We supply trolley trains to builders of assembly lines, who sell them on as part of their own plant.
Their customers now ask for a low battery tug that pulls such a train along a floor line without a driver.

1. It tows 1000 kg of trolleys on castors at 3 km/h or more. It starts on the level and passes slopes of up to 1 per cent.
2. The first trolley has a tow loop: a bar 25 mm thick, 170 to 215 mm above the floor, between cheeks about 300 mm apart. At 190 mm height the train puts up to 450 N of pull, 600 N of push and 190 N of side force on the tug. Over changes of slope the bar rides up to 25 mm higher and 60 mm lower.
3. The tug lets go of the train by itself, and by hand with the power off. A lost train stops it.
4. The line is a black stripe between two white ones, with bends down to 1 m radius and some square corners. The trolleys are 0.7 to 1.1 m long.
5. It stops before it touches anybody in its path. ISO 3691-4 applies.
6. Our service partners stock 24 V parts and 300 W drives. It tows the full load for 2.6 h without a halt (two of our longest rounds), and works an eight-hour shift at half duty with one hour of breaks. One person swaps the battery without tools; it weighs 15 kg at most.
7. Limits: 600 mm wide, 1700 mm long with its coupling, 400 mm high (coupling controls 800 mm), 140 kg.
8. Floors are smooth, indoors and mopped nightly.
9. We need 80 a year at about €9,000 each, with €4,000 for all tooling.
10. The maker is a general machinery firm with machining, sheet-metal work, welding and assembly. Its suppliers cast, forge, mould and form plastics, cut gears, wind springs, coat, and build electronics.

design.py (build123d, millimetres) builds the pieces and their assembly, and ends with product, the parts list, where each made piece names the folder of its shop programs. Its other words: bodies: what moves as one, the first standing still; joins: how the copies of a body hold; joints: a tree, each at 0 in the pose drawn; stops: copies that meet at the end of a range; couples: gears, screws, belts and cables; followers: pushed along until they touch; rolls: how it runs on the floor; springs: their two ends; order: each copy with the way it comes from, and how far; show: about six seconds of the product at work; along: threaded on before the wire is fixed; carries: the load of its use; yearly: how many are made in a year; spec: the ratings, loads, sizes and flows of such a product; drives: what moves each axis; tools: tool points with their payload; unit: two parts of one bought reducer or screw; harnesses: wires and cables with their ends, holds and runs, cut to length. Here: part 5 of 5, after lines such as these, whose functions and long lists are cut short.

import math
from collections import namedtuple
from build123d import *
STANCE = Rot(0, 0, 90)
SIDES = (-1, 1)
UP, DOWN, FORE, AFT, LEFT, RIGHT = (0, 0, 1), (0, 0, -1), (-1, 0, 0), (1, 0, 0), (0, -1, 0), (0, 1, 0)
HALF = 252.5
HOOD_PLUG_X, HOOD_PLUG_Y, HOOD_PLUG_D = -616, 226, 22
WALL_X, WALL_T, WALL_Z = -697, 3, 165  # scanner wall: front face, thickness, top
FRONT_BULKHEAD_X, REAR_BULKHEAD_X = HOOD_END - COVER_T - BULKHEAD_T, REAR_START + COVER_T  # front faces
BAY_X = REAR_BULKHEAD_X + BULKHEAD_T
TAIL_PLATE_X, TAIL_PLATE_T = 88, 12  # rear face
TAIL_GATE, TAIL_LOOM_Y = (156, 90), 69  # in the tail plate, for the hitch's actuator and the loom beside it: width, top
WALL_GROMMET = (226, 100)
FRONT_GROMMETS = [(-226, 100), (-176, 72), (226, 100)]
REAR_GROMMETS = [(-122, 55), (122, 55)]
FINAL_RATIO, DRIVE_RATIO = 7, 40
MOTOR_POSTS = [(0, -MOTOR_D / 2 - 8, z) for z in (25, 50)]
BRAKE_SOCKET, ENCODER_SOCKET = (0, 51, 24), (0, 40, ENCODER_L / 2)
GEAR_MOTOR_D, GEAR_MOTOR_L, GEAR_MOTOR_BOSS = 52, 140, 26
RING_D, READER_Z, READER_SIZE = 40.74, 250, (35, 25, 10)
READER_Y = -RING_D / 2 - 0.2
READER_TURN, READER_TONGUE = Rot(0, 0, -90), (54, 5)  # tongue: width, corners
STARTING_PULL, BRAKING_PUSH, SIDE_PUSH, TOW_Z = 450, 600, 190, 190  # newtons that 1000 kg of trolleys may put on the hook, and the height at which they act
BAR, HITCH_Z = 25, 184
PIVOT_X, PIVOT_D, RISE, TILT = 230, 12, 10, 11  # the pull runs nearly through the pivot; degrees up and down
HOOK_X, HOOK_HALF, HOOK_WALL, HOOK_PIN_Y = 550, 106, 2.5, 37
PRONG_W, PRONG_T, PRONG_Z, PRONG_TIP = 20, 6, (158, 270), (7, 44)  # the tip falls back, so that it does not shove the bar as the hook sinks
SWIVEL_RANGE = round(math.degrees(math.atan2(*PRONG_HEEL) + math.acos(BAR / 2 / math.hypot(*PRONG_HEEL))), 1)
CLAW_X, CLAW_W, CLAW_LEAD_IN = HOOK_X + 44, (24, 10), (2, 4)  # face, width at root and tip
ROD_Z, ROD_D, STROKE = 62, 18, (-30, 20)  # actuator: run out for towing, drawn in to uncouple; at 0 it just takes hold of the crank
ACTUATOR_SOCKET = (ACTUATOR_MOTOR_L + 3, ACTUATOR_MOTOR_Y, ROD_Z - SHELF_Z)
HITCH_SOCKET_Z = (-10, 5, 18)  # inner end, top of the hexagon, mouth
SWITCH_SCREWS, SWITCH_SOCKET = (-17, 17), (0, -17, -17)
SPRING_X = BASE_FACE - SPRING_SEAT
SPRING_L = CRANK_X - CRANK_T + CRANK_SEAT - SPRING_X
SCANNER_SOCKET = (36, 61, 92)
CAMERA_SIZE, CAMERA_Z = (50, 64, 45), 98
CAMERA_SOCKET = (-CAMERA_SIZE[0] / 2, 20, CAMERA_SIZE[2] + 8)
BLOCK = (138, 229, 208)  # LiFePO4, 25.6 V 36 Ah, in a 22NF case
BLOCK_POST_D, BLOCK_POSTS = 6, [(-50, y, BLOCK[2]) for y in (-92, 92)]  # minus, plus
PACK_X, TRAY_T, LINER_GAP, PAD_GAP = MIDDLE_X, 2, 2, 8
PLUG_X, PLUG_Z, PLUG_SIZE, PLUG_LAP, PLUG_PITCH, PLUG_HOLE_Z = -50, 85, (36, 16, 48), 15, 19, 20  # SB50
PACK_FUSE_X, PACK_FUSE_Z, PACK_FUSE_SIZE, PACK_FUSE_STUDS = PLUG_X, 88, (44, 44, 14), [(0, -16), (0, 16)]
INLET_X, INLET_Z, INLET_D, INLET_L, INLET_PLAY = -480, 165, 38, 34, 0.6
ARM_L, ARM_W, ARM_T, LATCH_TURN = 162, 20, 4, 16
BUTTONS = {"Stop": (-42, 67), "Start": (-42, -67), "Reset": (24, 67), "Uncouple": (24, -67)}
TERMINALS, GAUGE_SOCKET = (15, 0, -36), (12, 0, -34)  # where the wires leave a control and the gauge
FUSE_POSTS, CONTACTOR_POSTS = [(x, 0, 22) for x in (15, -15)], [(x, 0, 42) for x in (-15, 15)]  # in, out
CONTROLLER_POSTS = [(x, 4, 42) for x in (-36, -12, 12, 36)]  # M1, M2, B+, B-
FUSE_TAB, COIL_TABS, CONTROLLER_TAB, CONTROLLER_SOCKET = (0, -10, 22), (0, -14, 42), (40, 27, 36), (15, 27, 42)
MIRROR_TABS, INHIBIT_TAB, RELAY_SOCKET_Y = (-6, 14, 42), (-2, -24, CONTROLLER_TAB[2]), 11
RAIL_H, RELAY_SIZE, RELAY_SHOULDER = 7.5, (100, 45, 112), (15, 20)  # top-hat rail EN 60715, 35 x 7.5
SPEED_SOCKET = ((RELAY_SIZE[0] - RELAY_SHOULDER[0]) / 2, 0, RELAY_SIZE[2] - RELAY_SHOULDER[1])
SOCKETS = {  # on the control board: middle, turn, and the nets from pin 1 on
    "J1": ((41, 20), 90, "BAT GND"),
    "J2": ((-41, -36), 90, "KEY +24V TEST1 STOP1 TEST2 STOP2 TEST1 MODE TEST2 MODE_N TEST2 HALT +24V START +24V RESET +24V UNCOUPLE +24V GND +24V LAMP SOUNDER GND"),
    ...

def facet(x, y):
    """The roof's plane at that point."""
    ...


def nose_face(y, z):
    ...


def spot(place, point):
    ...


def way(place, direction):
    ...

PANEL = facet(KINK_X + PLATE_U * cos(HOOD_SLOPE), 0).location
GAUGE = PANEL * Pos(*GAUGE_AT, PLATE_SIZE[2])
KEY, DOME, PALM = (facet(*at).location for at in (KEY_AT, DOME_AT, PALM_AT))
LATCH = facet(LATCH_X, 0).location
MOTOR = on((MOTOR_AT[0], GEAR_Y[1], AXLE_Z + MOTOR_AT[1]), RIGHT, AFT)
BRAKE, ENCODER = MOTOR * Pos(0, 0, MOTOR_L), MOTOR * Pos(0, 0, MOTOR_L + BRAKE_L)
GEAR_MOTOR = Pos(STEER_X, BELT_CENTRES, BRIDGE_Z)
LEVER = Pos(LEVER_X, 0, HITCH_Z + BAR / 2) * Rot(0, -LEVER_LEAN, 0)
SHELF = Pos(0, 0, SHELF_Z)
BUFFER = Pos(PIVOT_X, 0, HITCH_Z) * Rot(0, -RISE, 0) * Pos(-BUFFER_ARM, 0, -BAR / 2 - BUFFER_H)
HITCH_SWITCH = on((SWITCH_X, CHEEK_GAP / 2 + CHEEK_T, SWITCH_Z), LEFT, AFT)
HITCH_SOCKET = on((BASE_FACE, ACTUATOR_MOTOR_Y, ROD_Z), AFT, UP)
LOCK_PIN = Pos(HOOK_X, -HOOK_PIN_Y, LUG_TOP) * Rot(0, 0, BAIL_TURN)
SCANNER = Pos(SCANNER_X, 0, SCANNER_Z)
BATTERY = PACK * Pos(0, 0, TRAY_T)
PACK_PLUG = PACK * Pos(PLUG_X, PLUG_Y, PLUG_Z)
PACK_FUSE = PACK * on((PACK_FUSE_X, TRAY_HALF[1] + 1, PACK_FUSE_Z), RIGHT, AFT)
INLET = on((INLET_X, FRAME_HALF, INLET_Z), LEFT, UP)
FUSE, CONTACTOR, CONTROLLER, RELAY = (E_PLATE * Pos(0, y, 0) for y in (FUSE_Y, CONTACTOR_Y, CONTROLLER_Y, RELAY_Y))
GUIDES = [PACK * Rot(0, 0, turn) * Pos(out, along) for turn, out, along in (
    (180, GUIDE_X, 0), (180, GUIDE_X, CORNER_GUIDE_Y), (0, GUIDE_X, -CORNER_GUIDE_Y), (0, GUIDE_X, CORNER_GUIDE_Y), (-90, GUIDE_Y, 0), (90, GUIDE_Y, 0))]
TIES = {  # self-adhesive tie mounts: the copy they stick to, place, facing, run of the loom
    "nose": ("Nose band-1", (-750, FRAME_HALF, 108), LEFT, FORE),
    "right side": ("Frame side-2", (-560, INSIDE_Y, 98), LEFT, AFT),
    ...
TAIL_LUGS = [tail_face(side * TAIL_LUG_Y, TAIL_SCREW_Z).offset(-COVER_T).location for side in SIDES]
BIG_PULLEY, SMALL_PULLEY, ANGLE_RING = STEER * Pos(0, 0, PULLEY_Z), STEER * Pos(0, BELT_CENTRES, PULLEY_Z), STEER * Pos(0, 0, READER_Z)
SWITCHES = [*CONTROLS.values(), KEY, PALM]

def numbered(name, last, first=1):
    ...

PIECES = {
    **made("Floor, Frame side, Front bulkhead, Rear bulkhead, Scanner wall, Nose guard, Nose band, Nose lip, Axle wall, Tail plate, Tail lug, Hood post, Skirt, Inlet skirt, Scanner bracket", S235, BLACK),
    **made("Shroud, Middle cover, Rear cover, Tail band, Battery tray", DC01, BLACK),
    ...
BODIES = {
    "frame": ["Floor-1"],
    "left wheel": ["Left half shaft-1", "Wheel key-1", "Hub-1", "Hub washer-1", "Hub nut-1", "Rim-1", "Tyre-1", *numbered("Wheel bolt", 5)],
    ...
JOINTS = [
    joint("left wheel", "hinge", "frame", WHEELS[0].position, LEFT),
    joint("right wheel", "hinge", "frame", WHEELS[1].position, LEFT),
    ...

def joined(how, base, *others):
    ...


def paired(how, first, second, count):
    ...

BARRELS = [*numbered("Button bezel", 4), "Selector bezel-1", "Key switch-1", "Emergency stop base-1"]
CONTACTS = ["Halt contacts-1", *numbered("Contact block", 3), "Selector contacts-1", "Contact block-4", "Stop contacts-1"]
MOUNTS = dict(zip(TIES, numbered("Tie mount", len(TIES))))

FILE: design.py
JOINS = [  # every screw in a metal thread without a locknut also takes medium threadlocker, which is not listed
    # MIG fillets
    *joined("weld", "Floor-1", *numbered("Frame side", 2), "Front bulkhead-1", "Rear bulkhead-1", "Scanner wall-1", *numbered("Axle wall", 2), "Tail plate-1", *numbered("Tail lug", 2)),
    *[join for side in numbered("Frame side", 2) for join in joined("weld", side, "Front bulkhead-1", "Rear bulkhead-1", "Scanner wall-1")],
    *[join for wall in numbered("Axle wall", 2) for join in joined("weld", wall, "Rear bulkhead-1", "Tail plate-1")],
    *joined("weld", "Floor-1", "Splash guard-1"),
    *paired("weld", "Hood post", "Frame side", 2),
    *joined("weld", "Nose guard-1", "Scanner wall-1", "Shroud-1", "Nose lip-1"),
    *joined("weld", "Nose band-1", "Nose lip-1", "Scanner wall-1", *numbered("Frame side", 2)),
    *joined("weld", "Steering bridge-1", *numbered("Stop post", 2)),
    *joined("weld", "Fork crown-1", "Kingpin-1", *numbered("Fork leg", 2)),
    *joined("weld", "Fork disc-1", *numbered("Fork leg", 2)),
    *[join for cheek in numbered("Hitch cheek", 2) for join in joined("weld", cheek, "Hitch base-1", *numbered("Hitch stop", 2))],
    *joined("weld", "Hitch base-1", "Hitch shelf-1"),
    *joined("weld", "Drawbar-1", "Crank-1", "Lever-1"),
    *joined("weld", "Swivel web-1", *numbered("Swivel lug", 2)),
    *joined("weld", "Battery tray-1", "Tray key-1"),
    *joined("weld", "Cross bar-1", *numbered("Prong", 2)),
    # TIG seams, ground flush outside
    *joined("weld", "Hood-1", "Hood brow-1", *numbered("Hood lug", 2)),
    *joined("weld", "Rear cover-1", "Tail band-1"),
    *joined("weld", "Middle cover-1", *numbered("Cover rib", 2), *numbered("Keeper", 2), *numbered("Cover rest", 2)),
    # Stud welds
    *joined("weld", "Skirt-1", *numbered("Skirt stud", 3)),
    *joined("weld", "Inlet skirt-1", *numbered("Skirt stud", 6, 4), *numbered("Inlet stud", 2)),
    *joined("weld", "Battery tray-1", *numbered("Plug stud", 2), *numbered("Fuse stud", 2)),

    *joined("press", "Kingpin housing-1", *numbered("Taper cup", 2), *numbered("Kingpin seal", 2)),
    *joined("press", "Floor-1", *numbered("Bridge dowel", 2)),
    *joined("press", "Kingpin-1", "Taper cone-1"),
    *joined("press", "Drawbar-1", *numbered("Pivot bush", 2), "Swivel bush-1"),
    *joined("press", "Lever-1", "Grip-1"),
    *joined("press", "Hood-1", *numbered("Hood nut", 4)),
    *joined("press", "Battery tray-1", *numbered("Tray nut", 4)),
    *joined("press", "Battery strap-1", *numbered("Handle nut", 2)),
    *joined("press", "Scanner bracket-1", *numbered("Scanner bracket nut", 4)),
    *joined("snap", "Nose band-1", *numbered("Nose plug", 2)),
    *joined("snap", "Hood-1", *numbered("Hood plug", 2)),
    *joined("snap", "Middle cover-1", *numbered("Recessed pull", 2)),
    *joined("snap", "Rail-1", "Safety relay-1"),
    *[[contacts, body, "snap"] for contacts, body in zip(CONTACTS, BARRELS)],
    *paired("glue", "Axle pad", "Axle wall", 2),
    *joined("glue", "Battery strap-1", "Battery pad-1"),
    *joined("glue", "Battery tray-1", *numbered("Battery liner", 4)),
    *joined("glue", "Control plate-1", *numbered("Legend plate", 5)),
    *[[MOUNTS[name], tie[0], "glue"] for name, tie in TIES.items()],
    *joined("linked", "Key-1", "Key ring-1"),
    *joined("clamp", "Lock pin-1", "Lock bail-1"),
    *joined("rests", "Swivel lug-2", "Lock pin-1"),  # it hangs by its head; the bail keeps it from jumping out
]


# Order of assembly

def put(copies, source=None, travel=60, **more):
    step = {"put": [copies] if isinstance(copies, str) else copies, **more}
    return {**step, "from": list(source), "travel": travel} if source else step


def group(name, *build):
    return {"group": name, "steps": list(build)}


def control(k, moving):
    """A 22 mm control goes in from above; its ring nut and contacts follow from below."""
    return [put([BARRELS[k], moving], way(SWITCHES[k], UP)), put(f"Ring nut-{k + 1}", way(SWITCHES[k], DOWN), 25), put(CONTACTS[k], way(SWITCHES[k], DOWN), 15)]


def hub_steps(k, out):
    return [put(f"Wheel key-{k}", UP, 20), put(f"Hub-{k}", out, 80), put(f"Hub washer-{k}", out), put(f"Hub nut-{k}", out)]


def wheel_steps(k, out):
    """The rear cover reaches under the tyres, so the wheels follow it."""
    return [put([f"Rim-{k}", f"Tyre-{k}"], out, 100), put(numbered("Wheel bolt", 5 * k, 5 * k - 4), out)]


ORDER = [
    put("Floor-1"), put("Splash guard-1", UP),
    put("Rear bulkhead-1", UP, 150), put(numbered("Axle wall", 2), UP, 300), put("Tail plate-1", UP, 250), put(numbered("Tail lug", 2), UP),
    put("Front bulkhead-1", UP, 150), put("Frame side-1", LEFT), put("Frame side-2", RIGHT), put(numbered("Hood post", 2), UP, 100), put("Scanner wall-1", FORE),
    put("Nose guard-1", FORE), put("Shroud-1", UP, 140), put("Nose band-1", FORE, 250), put("Nose lip-1", FORE, 250), put(numbered("Bridge dowel", 2), UP),
    group("left skirt", put("Skirt-1"), put(numbered("Skirt stud", 3), RIGHT)), put("@left skirt", LEFT), put(numbered("Skirt nut", 3), RIGHT),
    group("right skirt", put("Inlet skirt-1"), put([*numbered("Skirt stud", 6, 4), *numbered("Inlet stud", 2)], LEFT), put("Charging inlet-1", LEFT), put(numbered("Inlet nut", 2), LEFT)),
    put("@right skirt", RIGHT), put(numbered("Skirt nut", 6, 4), LEFT),
    *[put(f"Nose plug-{k}", nose_face(side, 0).z_dir) for k, side in enumerate(SIDES, 1)],
    put(["Wall grommet-1", *numbered("Grommet", 5)], FORE, 20),
    *[put(MOUNTS[name], facing, 20) for name, (host, _, facing, _) in TIES.items() if host not in ("Hood-1", "Steering bridge-1")],

    put("Line camera-1", UP, 100), put(numbered("Camera screw", 2), AFT),
    group("scanner", put("Scanner bracket-1"), put(numbered("Scanner bracket nut", 4), FORE, 15),
          put(["Scanner-1", "Scanner optics-1", "Scanner cap-1", "Scanner lamps-1"], FORE), put(numbered("Scanner screw", 2), AFT)),
    put("@scanner", UP, 150), put(numbered("Scanner bracket screw", 4), AFT),

    group("housing", put("Kingpin housing-1"), put("Taper cup-1", DOWN), put("Taper cup-2", UP), put("Taper cone-1", DOWN), put("Kingpin seal-1", DOWN)),
    group("fork", put("Fork crown-1"), put("Kingpin-1", UP), put("Fork disc-1", DOWN), put(numbered("Fork leg", 2), DOWN),
          put("@housing", UP, 140), put("Taper cone-2", UP, 100), put("Kingpin seal-2", UP, 90), put("Kingpin spacer-1", UP, 90),
          group("front wheel", put(["Front wheel centre-1", "Front tread-1", "Front wheel bearings-1"]), put("Front axle-1", RIGHT)),
          put("@front wheel", DOWN, 100), put("Front axle screw-1", LEFT), put("Front axle screw-2", RIGHT)),
    group("steering", put("Steering bridge-1"), put(numbered("Stop post", 2), DOWN), put("@fork", DOWN, 250), put(numbered("Housing screw", 4), UP),
          put(["Steering motor-1", "Steering motor shaft-1"], DOWN), put(numbered("Steering motor screw", 4), UP),
          put("Pulley key-1", AFT), put("Large pulley-1", UP, 70), put("Kingpin nut-1", UP), put("Large set screw-1", FORE),
          put("Pinion key-1", AFT), put("Small pulley-1", UP), put("Pinion washer-1", UP), put("Pinion screw-1", UP),
          put("Belt-1", in_place="wound"),  # it is looped over the large pulley and slid on with the small one; the motor then draws it tight
          put("Reader bracket-1", UP), put(numbered("Reader bracket screw", 2), UP),
          put(["Angle ring-1", "Angle reader-1"], UP), put("Set screw-1", AFT), put(numbered("Reader screw", 2), UP), put(MOUNTS["bridge"], UP)),
    put("@steering", UP, 320), put(numbered("Bridge screw", 4), UP),

    put(numbered("Axle pad", 2), UP, 170),
    put(["Axle case-1", *numbered("Axle bearing", 4), *numbered("Axle seal", 2), "Left half shaft-1", "Right half shaft-1", "Differential-1", "Layshaft-1",
         "Motor stator-1", "Motor rotor-1", *numbered("Motor bearing", 2), "Brake-1", "Brake disc-1", "Brake release-1", "Motor encoder-1"], UP, 260),
    put(numbered("Axle clamp", 2), UP, 120), put(numbered("Clamp screw", 4), UP, 120), *hub_steps(1, LEFT), *hub_steps(2, RIGHT),

    group("hitch", put("Hitch cheek-1"), put(numbered("Hitch stop", 2), RIGHT), put("Hitch cheek-2", RIGHT), put("Hitch base-1", FORE), put("Hitch shelf-1", FORE),
          put(["Hitch buffer-1", "Buffer stud-1"], way(BUFFER, UP), 30),
          put(["Actuator-1", "Actuator rod-1"], FORE, 200), put(numbered("Actuator screw", 4), UP), put("Hitch socket-1", AFT), put("Hitch spring-1", AFT),
          group("drawbar", put("Drawbar-1"), put("Crank-1", DOWN), put("Lever-1", UP), put("Pivot bush-1", LEFT), put("Pivot bush-2", RIGHT), put("Swivel bush-1", UP),
                put(["Detent-1", "Detent ball-1"], UP), put("Grip-1", way(LEVER, UP), 120)),
          put("@drawbar", AFT, 180), put("Pivot screw-1", LEFT, 70), put("Pivot nut-1", RIGHT), put("Pull screw-1", AFT, 80),
          put("Hitch switch-1", RIGHT), put(numbered("Hitch switch screw", 2), RIGHT)),
    put("@hitch", AFT, 220), put(numbered("Hitch screw", 4), AFT),
    group("swivel head", put("Swivel lug-1"), put("Swivel web-1", UP), put("Swivel lug-2", UP)),
    put("@swivel head", AFT), put("Swivel pin-1", UP, 80), put("Swivel clip-1", FORE, 25),  # the detent is then set through the hole in the upper lug
    group("hook", put("Cross bar-1"), put("Prong-1", LEFT), put("Prong-2", RIGHT)),
    put("@hook", AFT), put("Hook bolt-1", UP), put("Hook nut-1", DOWN), put("Lock pin-1", UP, 80), put("Lock bail-1", way(LOCK_PIN, AFT), 12),

    put(numbered("Plate standoff", 4), UP),
    group("electrics", put("Electrical plate-1"), put(["Fuse holder-1", "Contactor-1", "Traction controller-1", "Rail-1"], UP),
          put([*numbered("Unit screw", 8), *numbered("Rail screw", 2)], UP), put(numbered("Board standoff", 6), UP),
          put("Control board-1", UP), put(numbered("Board screw", 6), UP), put("Safety relay-1", UP)),
    put("@electrics", UP, 300), put(numbered("Plate screw", 4), UP),
    put(numbered("Battery guide", len(GUIDES)), UP, 300), put(numbered("Guide screw", 2 * len(GUIDES)), UP),
    group("socket", put("Plug bracket-1"), put(numbered("Well nut", 2), RIGHT), put("Battery plug-1", RIGHT), put(numbered("Plug screw", 2), RIGHT)),
    put("@socket", UP), put(numbered("Plug bracket screw", 2), UP),

    group("rear cover", put("Rear cover-1"), put("Tail band-1", AFT),
          group("latch bearing", put("Latch bearing-1"), put(["Detent-2", "Detent ball-2"], way(LATCH, UP))),
          put("@latch bearing", way(LATCH, DOWN)), put(numbered("Latch bearing screw", 4), way(LATCH, UP)),
          put("Latch knob-1", way(LATCH, UP)), *[put(copy, way(LATCH, DOWN)) for copy in BODIES["latch"][1:]]),
    put("@rear cover", UP, 300), put(numbered("Rear cover screw", 2), FORE), *[put(f"Tail screw-{k}", way(place, UP)) for k, place in enumerate(TAIL_LUGS, 1)],
    *wheel_steps(1, LEFT), *wheel_steps(2, RIGHT),

    group("hood", put("Hood-1"), put("Hood brow-1", DOWN), put(numbered("Hood lug", 2), DOWN, 120), put(numbered("Hood nut", 4), way(PANEL, DOWN), 15),
          put("Hood pull-1", UP), put(numbered("Hood pull screw", 2), UP), put(numbered("Hood pull nut", 2), DOWN),
          put("Control plate-1", way(PANEL, UP)), put(numbered("Control plate screw", 4), way(PANEL, UP)),
          put(numbered("Legend plate", 5), way(PANEL, UP)), put("Battery gauge-1", way(PANEL, UP)), put("Gauge nut-1", way(PANEL, DOWN)),
          *[step for k, moving in enumerate([*[f"{name} button-1" for name in BUTTONS], "Selector knob-1", "Key-1", "Emergency stop dome-1"]) for step in control(k, moving)],
          put("Key ring-1", in_place="threaded"), put(["Dome base-1", "Dome lens-1", "Dome sounder-1"], way(DOME, UP)), put("Dome nut-1", way(DOME, DOWN), 25),
          put([MOUNTS[name] for name, tie in TIES.items() if tie[0] == "Hood-1"], DOWN)),
    put("@hood", UP, 200), put(numbered("Hood screw", 2), UP), put(numbered("Hood tab screw", 2), AFT),
    *[put(f"Hood plug-{k}", facet(HOOD_PLUG_X, side * HOOD_PLUG_Y).z_dir) for k, side in enumerate(SIDES, 1)],

    group("cassette", put("Battery tray-1"), put("Tray key-1", AFT), put(numbered("Plug stud", 2), LEFT), put(numbered("Tray nut", 4), DOWN, 15), put("Battery plug-2", LEFT), put(numbered("Plug nut", 2), LEFT),
          put(numbered("Fuse stud", 2), RIGHT), put("Pack fuse-1", RIGHT), put(numbered("Fuse nut", 2), RIGHT),
          put(numbered("Battery liner", 4), UP, 140), put("Battery block-1", UP, 200),
          group("strap", put("Battery strap-1"), put(numbered("Handle nut", 2), DOWN, 15), put("Battery pad-1", DOWN)),
          put("@strap", UP, 100), put(numbered("Strap screw", 4), UP, 100), put("Battery lid-1", UP), put("Battery handle-1", UP), put(numbered("Handle screw", 2), UP)),
    put("@cassette", UP, 300),
    group("middle cover", put("Middle cover-1"), put(numbered("Cover rib", 2), DOWN, 120), put([*numbered("Cover rest", 2), *numbered("Keeper", 2)], DOWN, 120),
          put("Recessed pull-1", LEFT), put("Recessed pull-2", RIGHT)),
    put("@middle cover", UP, 320),  # the latch is opened for this step and shut after it
]


# Wiring
#
# Rails: BAT      25.6 V from the 36 Ah LiFePO4 block, through its BMS, a 40 A fuse and the SB50 plug; 30 A fuse for traction, 7.5 A for the board
#        FUSED    BAT behind the 30 A fuse; the external charger feeds it through the inlet with 20 A, up to 28.4 V
#        TRACTION 24 V, 16 A (45 A peak), through the contactor, which closes once the controller has precharged itself
#        +24V     2.5 A fuse and key switch, 1.8 A: logic, sensors, lamp; +5V, 1 A, from its converter
#        SAFE     +24V through the first contact of the safety relay, 1.1 A: contactor and brake
#        VM       4 A fuse and the second contact of the safety relay, 3.2 A: steering and hitch
# Traction motor   16 A   traction controller, commanded over RS-485   Motor leads
# Spring brake     0.85 A Q1, from SAFE, clamped at 18 V to close fast Rear loom
# Brake release           its switch opens BRAKE_SET                   Rear loom
# Motor encoder           safety relay, which repeats it as TACHO      Rear loom
# Hitch actuator   1.2 A  H-bridge U5, limited to 1.4 A                Rear loom, Actuator lead
# Hitch switch            HITCHED and EMPTY, to the safety relay       Rear loom
# Steering motor   2 A    H-bridge U4, limited to 2.9 A                Steering loom
# Angle reader            RS-485                                       Steering loom
# Line camera             RS-485                                       Nose loom
# Laser scanner           OSSD1, OSSD2, FIELD_A, FIELD_B; input WARN   Nose loom
# Contactor        0.25 A Q2, from SAFE, clamped likewise              Plate loom
# Lamp, sounder           Q3, Q4; the buttons on inputs of U2          Hood loom
# Emergency stop          TEST1 to STOP1 and TEST2 to STOP2            Hood loom
# Stop button             opens TEST2 to HALT                          Hood loom
# Selector                closes TEST1 to MODE, opens TEST2 to MODE_N  Hood loom
# Charging inlet   20 A   FUSED and GND; INHIBIT to the controller     Charging leads
#
# Charging: the charger's plug joins INHIBIT to GND, so the traction controller gives no torque while it is in. The cassette can also be swapped.
#   At a tenth of the charge U2 sounds the alarm and allows no further start, before the BMS cuts off.
# Stopping: the safety relay drops RUN, and the motor slows the train with 300 N at the tyres, which grip to 370 N at a friction of 0.6; the steering stays alive.
#   At standstill, or at once if the encoder shows no such ramp, it drops ENABLE (torque off) and SAFE (contactor open, brake shut).
# Speed: the relay feeds the encoder itself and checks that sine and cosine, each on a pair of wires, make up a full vector.
#   A loose plug or a broken core fails that test, at standstill too, and drops ENABLE and SAFE.
# Scanner: its stop ends by itself 2 s after the field has cleared. The field is 3 m long; only while the encoder proves 1 km/h or less,
#   at which bends and stations are taken, does the relay pick one 0.8 m long and as wide as the nose can swing.
#   A field holds 1.1 times the braking distance of 1125 kg on castors that roll without drag, 0.12 s of response,
#   0.1 m for the scanner's tolerance, 0.15 m for the low nose and the 0.064 m by which the scanner stands back:
#     1 % downhill     3 km/h     braking 2.06 m   needs 2.68 m   on such a route the relay's speed limit is set to 3 km/h
#     1 % downhill     1 km/h     braking 0.23 m   needs 0.60 m
#   The tractor is not rated for steeper floors.
#   Where a wet floor grips less, the braking ramp and the relay's speed limit are set lower by its measured friction, so that the stop still fits into the field.
# Stop button: the same stop, until Start. A broken wire or a contact block that has come off acts as Stop.
# Emergency stop: the same stop, which also cuts VM and holds until Reset.
# FEEDBACK runs through the brake release's switch and the contactor's mirror contact: no start with the brake released or the contactor welded.
# Selector: it springs back to line following. Held over, it keeps the torque off, passes over the scanner and frees the brake for pushing;
#   Reset and Uncouple then jog the steering. The relay grants that only if both contacts change over together, at standstill and with the hook EMPTY,
#   and shuts the brake when the knob is let go, above 1 km/h, and at either stop button. Without power the release lever under the middle cover frees the brake.
# Hitch: losing HITCHED stops the tractor and sounds the alarm. After coupling it creeps 0.1 m, so that a bar which lay on the claws' tips slips off
#   and the hook reads EMPTY. Before it uncouples, it creeps until the bar lies slack in the hook.
# H-bridges: U2 reads the fault output of each, and stops the traction motor when one is too hot or shorted.

COLOURS = {"BAT": "red", "+24V": "red", "+5V": "orange", "GND": "black", "SAFE": "yellow", "BUS_A": "white", "BUS_B": "green"}
SIGNAL_COLOURS = ("blue", "grey", "violet", "brown")


def terminal(copy, by, place, at, out, row, **more):
    return {"on": copy, "by": by, "at": spot(place, at), "out": way(place, out), "row": way(place, row), **more}


def ring(copy, place, at, out, d=5, axis=UP):
    return terminal(copy, f"ring M{d}", place, at, out, axis)


def header(ref, **more):
    return {ref: {"board": "Control board-1", "ref": ref, **more}}


def ties(*names, lift=10):
    return {name: {"tie": MOUNTS[name], "at": list(Vector(TIES[name][1]) + Vector(TIES[name][2]) * lift), "along": TIES[name][3]} for name in names}


def cores(ref, pins, far_pins=None):
    nets = SOCKETS[ref][2].split()
    return [(nets[pin - 1], pin, k, COLOURS.get(nets[pin - 1], SIGNAL_COLOURS[pin % 4])) for pin, k in zip(pins, far_pins or range(1, len(pins) + 1))]


def wires(ref, to, pins, size="AWG22", amps=0.1, far_pins=None):
    return [[net, f"{ref}.{pin}", f"{to}.{k}", f"{size} {colour}", amps] for net, pin, k, colour in cores(ref, pins, far_pins)]


def cable(ref, to, pins, d, kind="cable", far_pins=None, mm2=0.14, amps=0.2):
    return {"kind": f"{len(pins)}x{mm2} {kind}", "d": d, "from": ref, "to": to, "cores": [[net, str(pin), str(k), colour, amps] for net, pin, k, colour in cores(ref, pins, far_pins)]}


def heavy(net, start, end, colour, amps=16):
    return [net, start, end, f"6 mm2 silicone {colour}", amps]


def link(name, after, net, colour, start, end, *via, **load):
    return {"name": name, "after": after, "ends": {"a": start, "b": end}, "runs": [["a", *via, "b"]], "wires": [heavy(net, "a.1", "b.1", colour, **load)]}


ENCODER_CORES = [("ENCODER_5V", 1, "brown"), ("ENCODER_0V", 3, "white"), ("SIN", 4, "green"), ("SIN_N", 5, "yellow"), ("COS", 6, "grey"), ("COS_N", 7, "pink")]
PLUG_BACK, PLUG_POLES = PLUG_SIZE[2] - PLUG_LAP / 2, 16
FUSE_LEADS = [(side * 8, -PACK_FUSE_SIZE[1] / 2, 9) for side in SIDES]
CHARGE_AMPS = 20
ACTUATOR_POLES = [1, 3]  # of the hitch's M12 connector, on its plug and on its leads
SECOND_RING = Pos(0, 0, 0.75)  # it lies on the first, under the same nut
HOOD_CONTROLS = dict(zip(("stop", "start", "reset", "uncouple", "selector", "key", "palm"), zip(CONTACTS, SWITCHES)))
HARNESSES = [  # every M8 and M12 plug has its supply on pin 1 and 0 V on pin 3 (IEC 60947-5-2)
    link("Pack fuse lead", "Strap screw-4", "CELLS", "red", terminal("Pack fuse-1", "lead", PACK_FUSE, FUSE_LEADS[1], LEFT, AFT),
         ring("Battery block-1", BATTERY, BLOCK_POSTS[1], RIGHT, BLOCK_POST_D), 123, amps=CHARGE_AMPS),
    {"name": "Pack plus", "after": "Strap screw-4",
     "ends": {"fuse": terminal("Pack fuse-1", "lead", PACK_FUSE, FUSE_LEADS[0], LEFT, AFT),
              "plug": terminal("Battery plug-2", "lead", PACK_PLUG, (-PLUG_POLES / 2, 0, PLUG_BACK), UP, AFT)},
     "holds": {name: {"by": "tape", "on": "Battery block-1", "at": spot(BATTERY, (-62, y, BLOCK[2] + 3)), "along": LEFT} for name, y in (("right", 74), ("left", -74))},
     "runs": [["fuse", 150, [PACK_X - 61, 122, 232], "right", 149, "left", 135, [PACK_X - 61, -122, 232], "plug"]],
     "wires": [heavy("BAT", "fuse.1", "plug.1", "red", CHARGE_AMPS)]},
    link("Pack minus", "Strap screw-4", "GND", "black", terminal("Battery plug-2", "lead", PACK_PLUG, (PLUG_POLES / 2, 0, PLUG_BACK), UP, AFT),
         ring("Battery block-1", BATTERY, BLOCK_POSTS[0], LEFT, BLOCK_POST_D), 105, amps=CHARGE_AMPS),
    link("Fuse link", "Plate screw-4", "FUSED", "red", ring("Fuse holder-1", FUSE, FUSE_POSTS[1], FORE),
         ring("Contactor-1", CONTACTOR, CONTACTOR_POSTS[0], FORE, 6), 80, [-522, -159, 78]),
    link("Contactor link", "Plate screw-4", "TRACTION", "red", ring("Contactor-1", CONTACTOR, CONTACTOR_POSTS[1], RIGHT, 6),
         ring("Traction controller-1", CONTROLLER, CONTROLLER_POSTS[2], LEFT), 50),
    {"name": "Battery feed", "after": "Plug bracket screw-2",
     "ends": {"plug": terminal("Battery plug-1", "lead", PACK_PLUG, (0, 0, -PLUG_BACK), DOWN, AFT, pitch=PLUG_POLES),
              "fuse": ring("Fuse holder-1", FUSE, FUSE_POSTS[0], AFT), "minus": ring("Traction controller-1", CONTROLLER, CONTROLLER_POSTS[3], LEFT)},
     "holds": {"fork": {"at": [FRONT_BULKHEAD_X - 8, *FRONT_GROMMETS[1]], "along": FORE}},
     "runs": [["plug", 130, [-350, -128, 50], [-369, -146, 55], [-380, -171, 67], "fork"], ["fork", 36, "fuse"], ["fork", 115, [-431, -145, 82], "minus"]],
     "wires": [heavy("BAT", "plug.1", "fuse.1", "red", CHARGE_AMPS), heavy("GND", "plug.2", "minus.1", "black", CHARGE_AMPS)]},

    {"name": "Charging leads", "after": "Plug bracket screw-2",
     "ends": {"inlet": terminal("Charging inlet-1", "lead", INLET, (0, 0, INLET_L), UP, AFT, pitch=7),
              "plus": ring("Fuse holder-1", FUSE * SECOND_RING, FUSE_POSTS[1], LEFT), "minus": ring("Traction controller-1", CONTROLLER * SECOND_RING, CONTROLLER_POSTS[3], AFT),
              "inhibit": terminal("Traction controller-1", "spade 6.3", CONTROLLER, INHIBIT_TAB, UP, AFT)},
     "holds": ties("charge right", "charge middle", "charge left", lift=11),
     "runs": [{"via": ["inlet", 150, [-455, 180, 205], "charge right", 148, "charge middle", 140, "charge left"], "cover": "braid"},
              ["charge left", 195, [-455, -200, 135], "plus"], ["charge left", 150, "minus"], ["charge left", 140, "inhibit"]],
     "wires": [heavy("FUSED", "inlet.1", "plus.1", "red", CHARGE_AMPS), heavy("GND", "inlet.2", "minus.1", "black", CHARGE_AMPS),
               ["INHIBIT", "inlet.3", "inhibit.1", "AWG20 blue", 0.1]]},
    {"name": "Motor leads", "after": "Plug bracket screw-2",
     "ends": {"m1": ring("Traction controller-1", CONTROLLER, CONTROLLER_POSTS[0], (-1, -1, 0)), "m2": ring("Traction controller-1", CONTROLLER, CONTROLLER_POSTS[1], (-1, -1, 0)),
              **{name: ring("Motor stator-1", MOTOR, at, FORE, 6, LEFT) for name, at in zip(("a1", "a2"), MOTOR_POSTS)}},
     "holds": {"fork": {"at": [-535, -135, 102], "along": LEFT}, **ties("left side", "bay left", "axle left")},
     "runs": [["m1", 70, "fork"], ["m2", 82, "fork"], ["fork", 170, [-522, -218, 102], "left side"],
              ["left side", 215, [FRONT_BULKHEAD_X, *FRONT_GROMMETS[0]], "bay left"],
              ["bay left", 295, [BAY_X, *REAR_GROMMETS[0]], [-125, -85, 55], [-140, -38, 85], "axle left"],
              ["axle left", 145, [-138, -38, 220], "a1"], ["axle left", 145, [-138, -15, 220], "a2"]],
     "wires": [heavy("M1", "m1.1", "a1.1", "brown"), heavy("M2", "m2.1", "a2.1", "blue")]},
    {"name": "Plate loom", "after": "Plug bracket screw-2",
     "ends": {**header("J1"), **header("J3"), **header("J7"),
              **{name: terminal("Safety relay-1", "pluggable 3.81 12", RELAY, (0, side * RELAY_SOCKET_Y, RELAY_SIZE[2]), UP, AFT, keyed="coding pins")
                 for name, side in (("inputs", 1), ("outputs", -1))},
              "controller": terminal("Traction controller-1", "Micro-Fit 2x3", CONTROLLER, CONTROLLER_SOCKET, UP, RIGHT),
              "minus": terminal("Traction controller-1", "spade 6.3", CONTROLLER, CONTROLLER_TAB, UP, AFT),
              "coil": terminal("Contactor-1", "spade 6.3", CONTACTOR, COIL_TABS, UP, AFT, pitch=10),
              "mirror": terminal("Contactor-1", "spade 6.3", CONTACTOR, MIRROR_TABS, UP, AFT, pitch=10),
              "fuse": terminal("Fuse holder-1", "spade 6.3", FUSE, FUSE_TAB, UP, AFT)},
     "holds": {"fork": {"at": [-418, 64, 148], "along": UP}, **ties("bulkhead right", "bulkhead left", lift=12)},
     "runs": [["J1", 155, "bulkhead right"], ["J3", 82, "fork"], ["J7", 82, "fork"], ["fork", 53, "bulkhead right"],
              ["bulkhead right", 135, [-445, 14, 220], "inputs"], ["bulkhead right", 155, [-445, -8, 226], "outputs"],
              {"via": ["bulkhead right", 120, "bulkhead left"], "cover": "spiral"},
              ["bulkhead left", 120, "controller"], ["bulkhead left", 115, "minus"], ["bulkhead left", 160, "coil"], ["bulkhead left", 150, "mirror"], ["bulkhead left", 200, "fuse"]],
     "wires": [*wires("J1", "fuse", [1], "AWG18", 4.5), *wires("J1", "minus", [2], "AWG18", 4.5),
               *wires("J3", "inputs", [1, 2], "AWG20", 1.3), *wires("J3", "inputs", range(3, 13), far_pins=range(3, 13)),
               *wires("J3", "outputs", range(13, 19)), *wires("J3", "outputs", [19, 20, 21], "AWG20", 3.2, [7, 8, 9]),
               *wires("J7", "coil", [5, 6], "AWG20", 0.25), *wires("J7", "mirror", [7], "AWG20"), ["FEEDBACK", "mirror.2", "outputs.10", "AWG20 violet", 0.1],
               ["RUN", "outputs.11", "controller.5", "AWG22 grey", 0.1], ["ENABLE", "outputs.12", "controller.6", "AWG22 yellow", 0.1]],
     "cables": [cable("J7", "controller", [1, 2, 3, 4], 4.4, "screened cable")]},
    {"name": "Actuator lead", "after": "Hitch socket-1",
     "ends": {"socket": terminal("Hitch socket-1", "lead", HITCH_SOCKET, (0, 0, HITCH_SOCKET_Z[0]), DOWN, AFT),
              "actuator": terminal("Actuator-1", "Micro-Fit 2x1", SHELF, ACTUATOR_SOCKET, AFT, UP)},
     "runs": [["socket", 40, "actuator"]],
     "wires": [[net, f"socket.{pole}", f"actuator.{pin}", f"AWG20 {colour}", 1.2] for net, pin, pole, colour in cores("J4", [1, 2], ACTUATOR_POLES)]},
    {"name": "Rear loom", "after": "Plug bracket screw-2",
     "ends": {**header("J4"),
              "speed": terminal("Safety relay-1", "pluggable 3.81 7", RELAY, SPEED_SOCKET, UP, RIGHT),
              "brake": terminal("Brake-1", "Micro-Fit 2x2", BRAKE, BRAKE_SOCKET, RIGHT, AFT),
              "encoder": terminal("Motor encoder-1", "M12 8", ENCODER, ENCODER_SOCKET, RIGHT, UP),
              "actuator": terminal("Hitch socket-1", "M12 4", HITCH_SOCKET, (0, 0, HITCH_SOCKET_Z[2]), UP, RIGHT, exit=UP),
              "switch": terminal("Hitch switch-1", "M8 4", HITCH_SWITCH, SWITCH_SOCKET, LEFT, AFT, exit=(-1, 1, 0))},
     "holds": ties("bulkhead side", "right corner", "bay right", "axle right", "tail floor", "tail plate"),
     "runs": [{"via": ["J4", 150, [-470, 210, 122], "right corner"], "cover": "braid"},
              ["speed", 185, [-440, 30, 180], [-435, 90, 185], "bulkhead side"], ["bulkhead side", 195, [-435, 195, 175], [-462, 228, 130], "right corner"],
              {"via": ["right corner", 185, [FRONT_BULKHEAD_X, *FRONT_GROMMETS[2]], "bay right"], "cover": "braid"},
              {"via": ["bay right", 175, [BAY_X, *REAR_GROMMETS[1]], "axle right"], "cover": "braid"},
              ["axle right", 105, "brake"], ["axle right", 75, "encoder"], ["axle right", 180, "tail floor"],
              ["tail floor", 105, [TAIL_PLATE_X, TAIL_LOOM_Y, 55], "tail plate"], ["tail plate", 120, "actuator"], ["tail plate", 90, "switch"]],
     "wires": [*wires("J4", "brake", [3, 4], "AWG20", 0.85), *wires("J4", "brake", [5, 6], far_pins=[3, 4])],
     "cables": [cable("J4", "actuator", [1, 2], 5, far_pins=ACTUATOR_POLES, mm2=0.5, amps=1.2), cable("J4", "switch", [7, 8, 9, 10], 3.9),
                {"kind": "3x2x0.14 screened cable", "d": 4, "from": "speed", "to": "encoder",
                 "cores": [[net, str(k), str(pin), colour, 0.1] for k, (net, pin, colour) in enumerate(ENCODER_CORES, 1)]}]},
    {"name": "Nose loom", "after": "Plug bracket screw-2",
     "ends": {**header("J5"),
              "scanner": terminal("Scanner-1", "M12 8", SCANNER, SCANNER_SOCKET, RIGHT, AFT),
              "camera": terminal("Line camera-1", "M8 4", Pos(WALL_X, 0, CAMERA_Z), CAMERA_SOCKET, UP, AFT)},
     "holds": ties("right side", "nose"),
     "runs": [["J5", 140, [-510, 210, 118], "right side"], ["right side", 205, [WALL_X, *WALL_GROMMET], "nose"], ["nose", 170, [-790, 200, 122], "scanner"],
              ["nose", 305, [-785, 200, 130], [-745, 110, 180], [-725, 50, 208], "camera"]],
     "cables": [cable("J5", "scanner", [1, 2, 3, 4, 5, 6, 7], 4.8), cable("J5", "camera", [8, 9, 10, 11], 4.4, "screened cable")]},
    {"name": "Steering loom", "after": "Plug bracket screw-2",
     "ends": {**header("J6"),
              "motor": terminal("Steering motor-1", "lead", GEAR_MOTOR, (GEAR_MOTOR_D / 2 - 0.5, 0, 15 - GEAR_MOTOR_L), AFT, RIGHT),
              "reader": terminal("Angle reader-1", "lead", ANGLE_RING * READER_TURN, (-READER_SIZE[0] / 2, READER_Y - 10, READER_SIZE[2] / 2), FORE, RIGHT)},
     "holds": ties("bridge", lift=8),
     "runs": [["J6", 95, "motor"], ["J6", 195, [-530, 140, 180], "bridge"], ["bridge", 175, [-566, 62, 240], [-605, 66, 268], "reader"]],
     "wires": wires("J6", "motor", [1, 2], "AWG20", 2),
     "cables": [cable("J6", "reader", [3, 4, 5, 6], 4.4, "screened cable")]},
    {"name": "Hood loom", "after": MOUNTS["hood"],
     "ends": {**header("J2"), **{name: terminal(copy, "ferrule", place, TERMINALS, AFT, RIGHT, pitch=6) for name, (copy, place) in HOOD_CONTROLS.items()},
              "gauge": terminal("Battery gauge-1", "Micro-Fit 2x1", GAUGE, GAUGE_SOCKET, DOWN, AFT), "dome": terminal("Dome base-1", "ferrule", DOME, (0, 0, -20), DOWN, RIGHT, pitch=5)},
     "holds": ties("hood", "hood left", "hood right", "slope left", "slope right", lift=9),
     "runs": [{"via": ["J2", 450, [-500, 130, 170], [-465, 130, 250], [-460, 30, 290], "hood"], "cover": "braid"},  # long enough to plug in under the raised hood
              ["hood", 120, "hood left"], ["hood", 130, "hood right"],
              ["hood left", 110, "uncouple"], ["hood left", 110, "slope left"], ["slope left", 130, [-735, -100, 240], "start"],
              ["slope left", 120, [-745, -160, 220], "key"], ["slope left", 130, [-715, -160, 222], "dome"],
              ["hood right", 110, "reset"], ["hood right", 200, [-715, 38, 235], "selector"], ["hood right", 145, "gauge"], ["hood right", 120, "slope right"],
              ["slope right", 130, [-735, 100, 240], "stop"], ["slope right", 165, [-712, 138, 245], [-675, 152, 228], [-672, 178, 240], "palm"]],
     "wires": [*wires("J2", "key", [1, 2], "AWG20", 1.7), *wires("J2", "palm", [3, 4, 5, 6]), *wires("J2", "selector", [7, 8, 9, 10]),
               *[wire for k, name in enumerate(("stop", "start", "reset", "uncouple", "gauge")) for wire in wires("J2", name, [11 + 2 * k, 12 + 2 * k])],
               *wires("J2", "dome", [21, 22, 23])]},
]
PRONGS = {prong: side * (HOOK_HALF + PRONG_T / 2) for prong, side in zip(numbered("Prong", 2), SIDES)}


def stood(data):
    """The same data, with its points and directions in the product's frame."""
    if isinstance(data, dict):
        return {key: value if key in ("pieces", "size") else stood(value) for key, value in data.items()}
    if not isinstance(data, (list, tuple)):
        return data
    is_point = len(data) == 3 and all(isinstance(value, (int, float)) for value in data)
    return [round(value, 6) for value in spot(STANCE, data)] if is_point else [stood(value) for value in data]


product = stood({
    "name": "Line-following tow tractor, 1000 kg",
    "yearly": 80,
    "pieces": PIECES,
    "bodies": BODIES,
    "joins": JOINS,
    "joints": JOINTS,
    "stops": [{"joint": "drawbar", "at": -RISE, "between": ["Drawbar-1", "Hitch buffer-1"]},
              {"joint": "drawbar", "at": TILT, "between": ["Drawbar-1", "Hitch stop-2"]},
              *[{"joint": "swivel", "at": side * SWIVEL_RANGE, "between": [prong, "Drawbar-1"]} for prong, side in zip(PRONGS, SIDES)],
              *[{"joint": "latch", "at": angle, "between": ["Latch arm-1", "Rear bulkhead-1"]} for angle in (0, LATCH_TURN)],
              {"joint": "middle cover", "at": 0, "between": ["Cover rest-1", "Frame side-1"]},
              {"joint": "cassette", "at": 0, "between": ["Battery tray-1", "Floor-1"]}],
    "couples": [{"follows": "left wheel", "drive": "traction", "ratio": 1, "between": ["Left half shaft-1", "Differential-1"], "unit": True},  # as when running straight; in a bend the differential lets them differ
                {"follows": "right wheel", "drive": "traction", "ratio": 1, "between": ["Right half shaft-1", "Differential-1"], "unit": True},
                {"follows": "layshaft", "drive": "traction", "ratio": -FINAL_RATIO, "between": ["Layshaft-1", "Differential-1"], "unit": True},
                {"follows": "rotor", "drive": "layshaft", "ratio": -DRIVE_RATIO / FINAL_RATIO, "between": ["Motor rotor-1", "Layshaft-1"], "unit": True},
                {"follows": "steering pinion", "drive": "steering", "between": ["Small pulley-1", "Large pulley-1"], "belt": "Belt-1"}],
    "followers": [{"joint": "drawbar", "between": ["Crank-1", "Pull screw-1"], "toward": -1},
                  {"joint": "swivel ball", "between": ["Detent ball-1", "Swivel lug-1"], "toward": -1},
                  {"joint": "latch ball", "between": ["Detent ball-2", "Latch arm-1"], "toward": -1}],
    "springs": [{"copy": "Hitch spring-1", "from": ["frame", [SPRING_X, 0, ROD_Z]], "to": ["drawbar", [SPRING_X + SPRING_L, 0, ROD_Z]]}],
    "rolls": {"along": list(FORE), "wheels": [["left wheel", "Tyre-1"], ["right wheel", "Tyre-2"], ["front wheel", "Front tread-1"]], "driven_by": "left wheel"},
    # 300 W at 3000 rpm through 40:1 gives 30 N m at 75 rpm, shared by the differential. 6.3 N m through 60:20 give 17 at the fork, of which the belt bears 12 without end.
    "drives": [{"joint": "traction", "by": ["Motor stator-1", "Motor rotor-1"], "rated": 30, "peak": 80, "speed": 450, "brake": True},
               {"joint": "steering", "by": ["Steering motor-1", "Steering motor shaft-1"], "rated": 12, "peak": 17, "speed": 90},
               {"joint": "uncouple", "by": ["Actuator-1", "Actuator rod-1"], "rated": 1000, "peak": 1000, "speed": 8, "brake": True}],
    "tools": [{"on": "Cross bar-1", "at": [HOOK_X + BAR / 2, 0, TOW_Z], "payload_kg": 0}],
    "carries": [{"on": numbered("Prong", 2), "newtons": STARTING_PULL, "way": AFT}],
    "order": ORDER,
    "harnesses": HARNESSES,
    "show": [{"light": True, "seconds": 0.3},
             {"move": {"start button": 4}, "seconds": 0.3},
             {"move": {"start button": 0, "traction": 320}, "seconds": 1.8},
             {"move": {"steering": 35, "swivel": -25, "traction": 390}, "seconds": 0.8},
             {"move": {"steering": -35, "swivel": 25, "traction": 460}, "seconds": 1},
             {"move": {"steering": 0, "swivel": 0, "traction": 530}, "seconds": 0.7},
             {"move": {"uncouple": STROKE[1]}, "seconds": 1.2},
             {"move": {"traction": 640}, "seconds": 0.8},
             {"move": {"uncouple": STROKE[0]}, "seconds": 1}],
    "spec": {"size": [2 * HALF, None, None], "grams": 120000, "volts": 24, "watts": 300,
             "run_hours": 2.8,  # towing 1000 kg without a halt, with 10 W kept for a second sensor; 5.2 at half duty, and a whole shift if it is plugged in during the breaks
             "charger": f"external, LiFePO4, 28.4 V {CHARGE_AMPS} A, through the inlet in the right skirt",
             "loads": [*[{"on": prong, "newtons": STARTING_PULL / 2, "way": AFT, "at": [CLAW_X, y, TOW_Z]} for prong, y in PRONGS.items()],
                       *[{"on": prong, "newtons": BRAKING_PUSH / 2, "way": FORE, "at": [HOOK_X, y, TOW_Z]} for prong, y in PRONGS.items()],
                       {"on": "Prong-1", "newtons": SIDE_PUSH, "way": RIGHT, "at": [CLAW_X, PRONGS["Prong-1"], TOW_Z]}]},
})
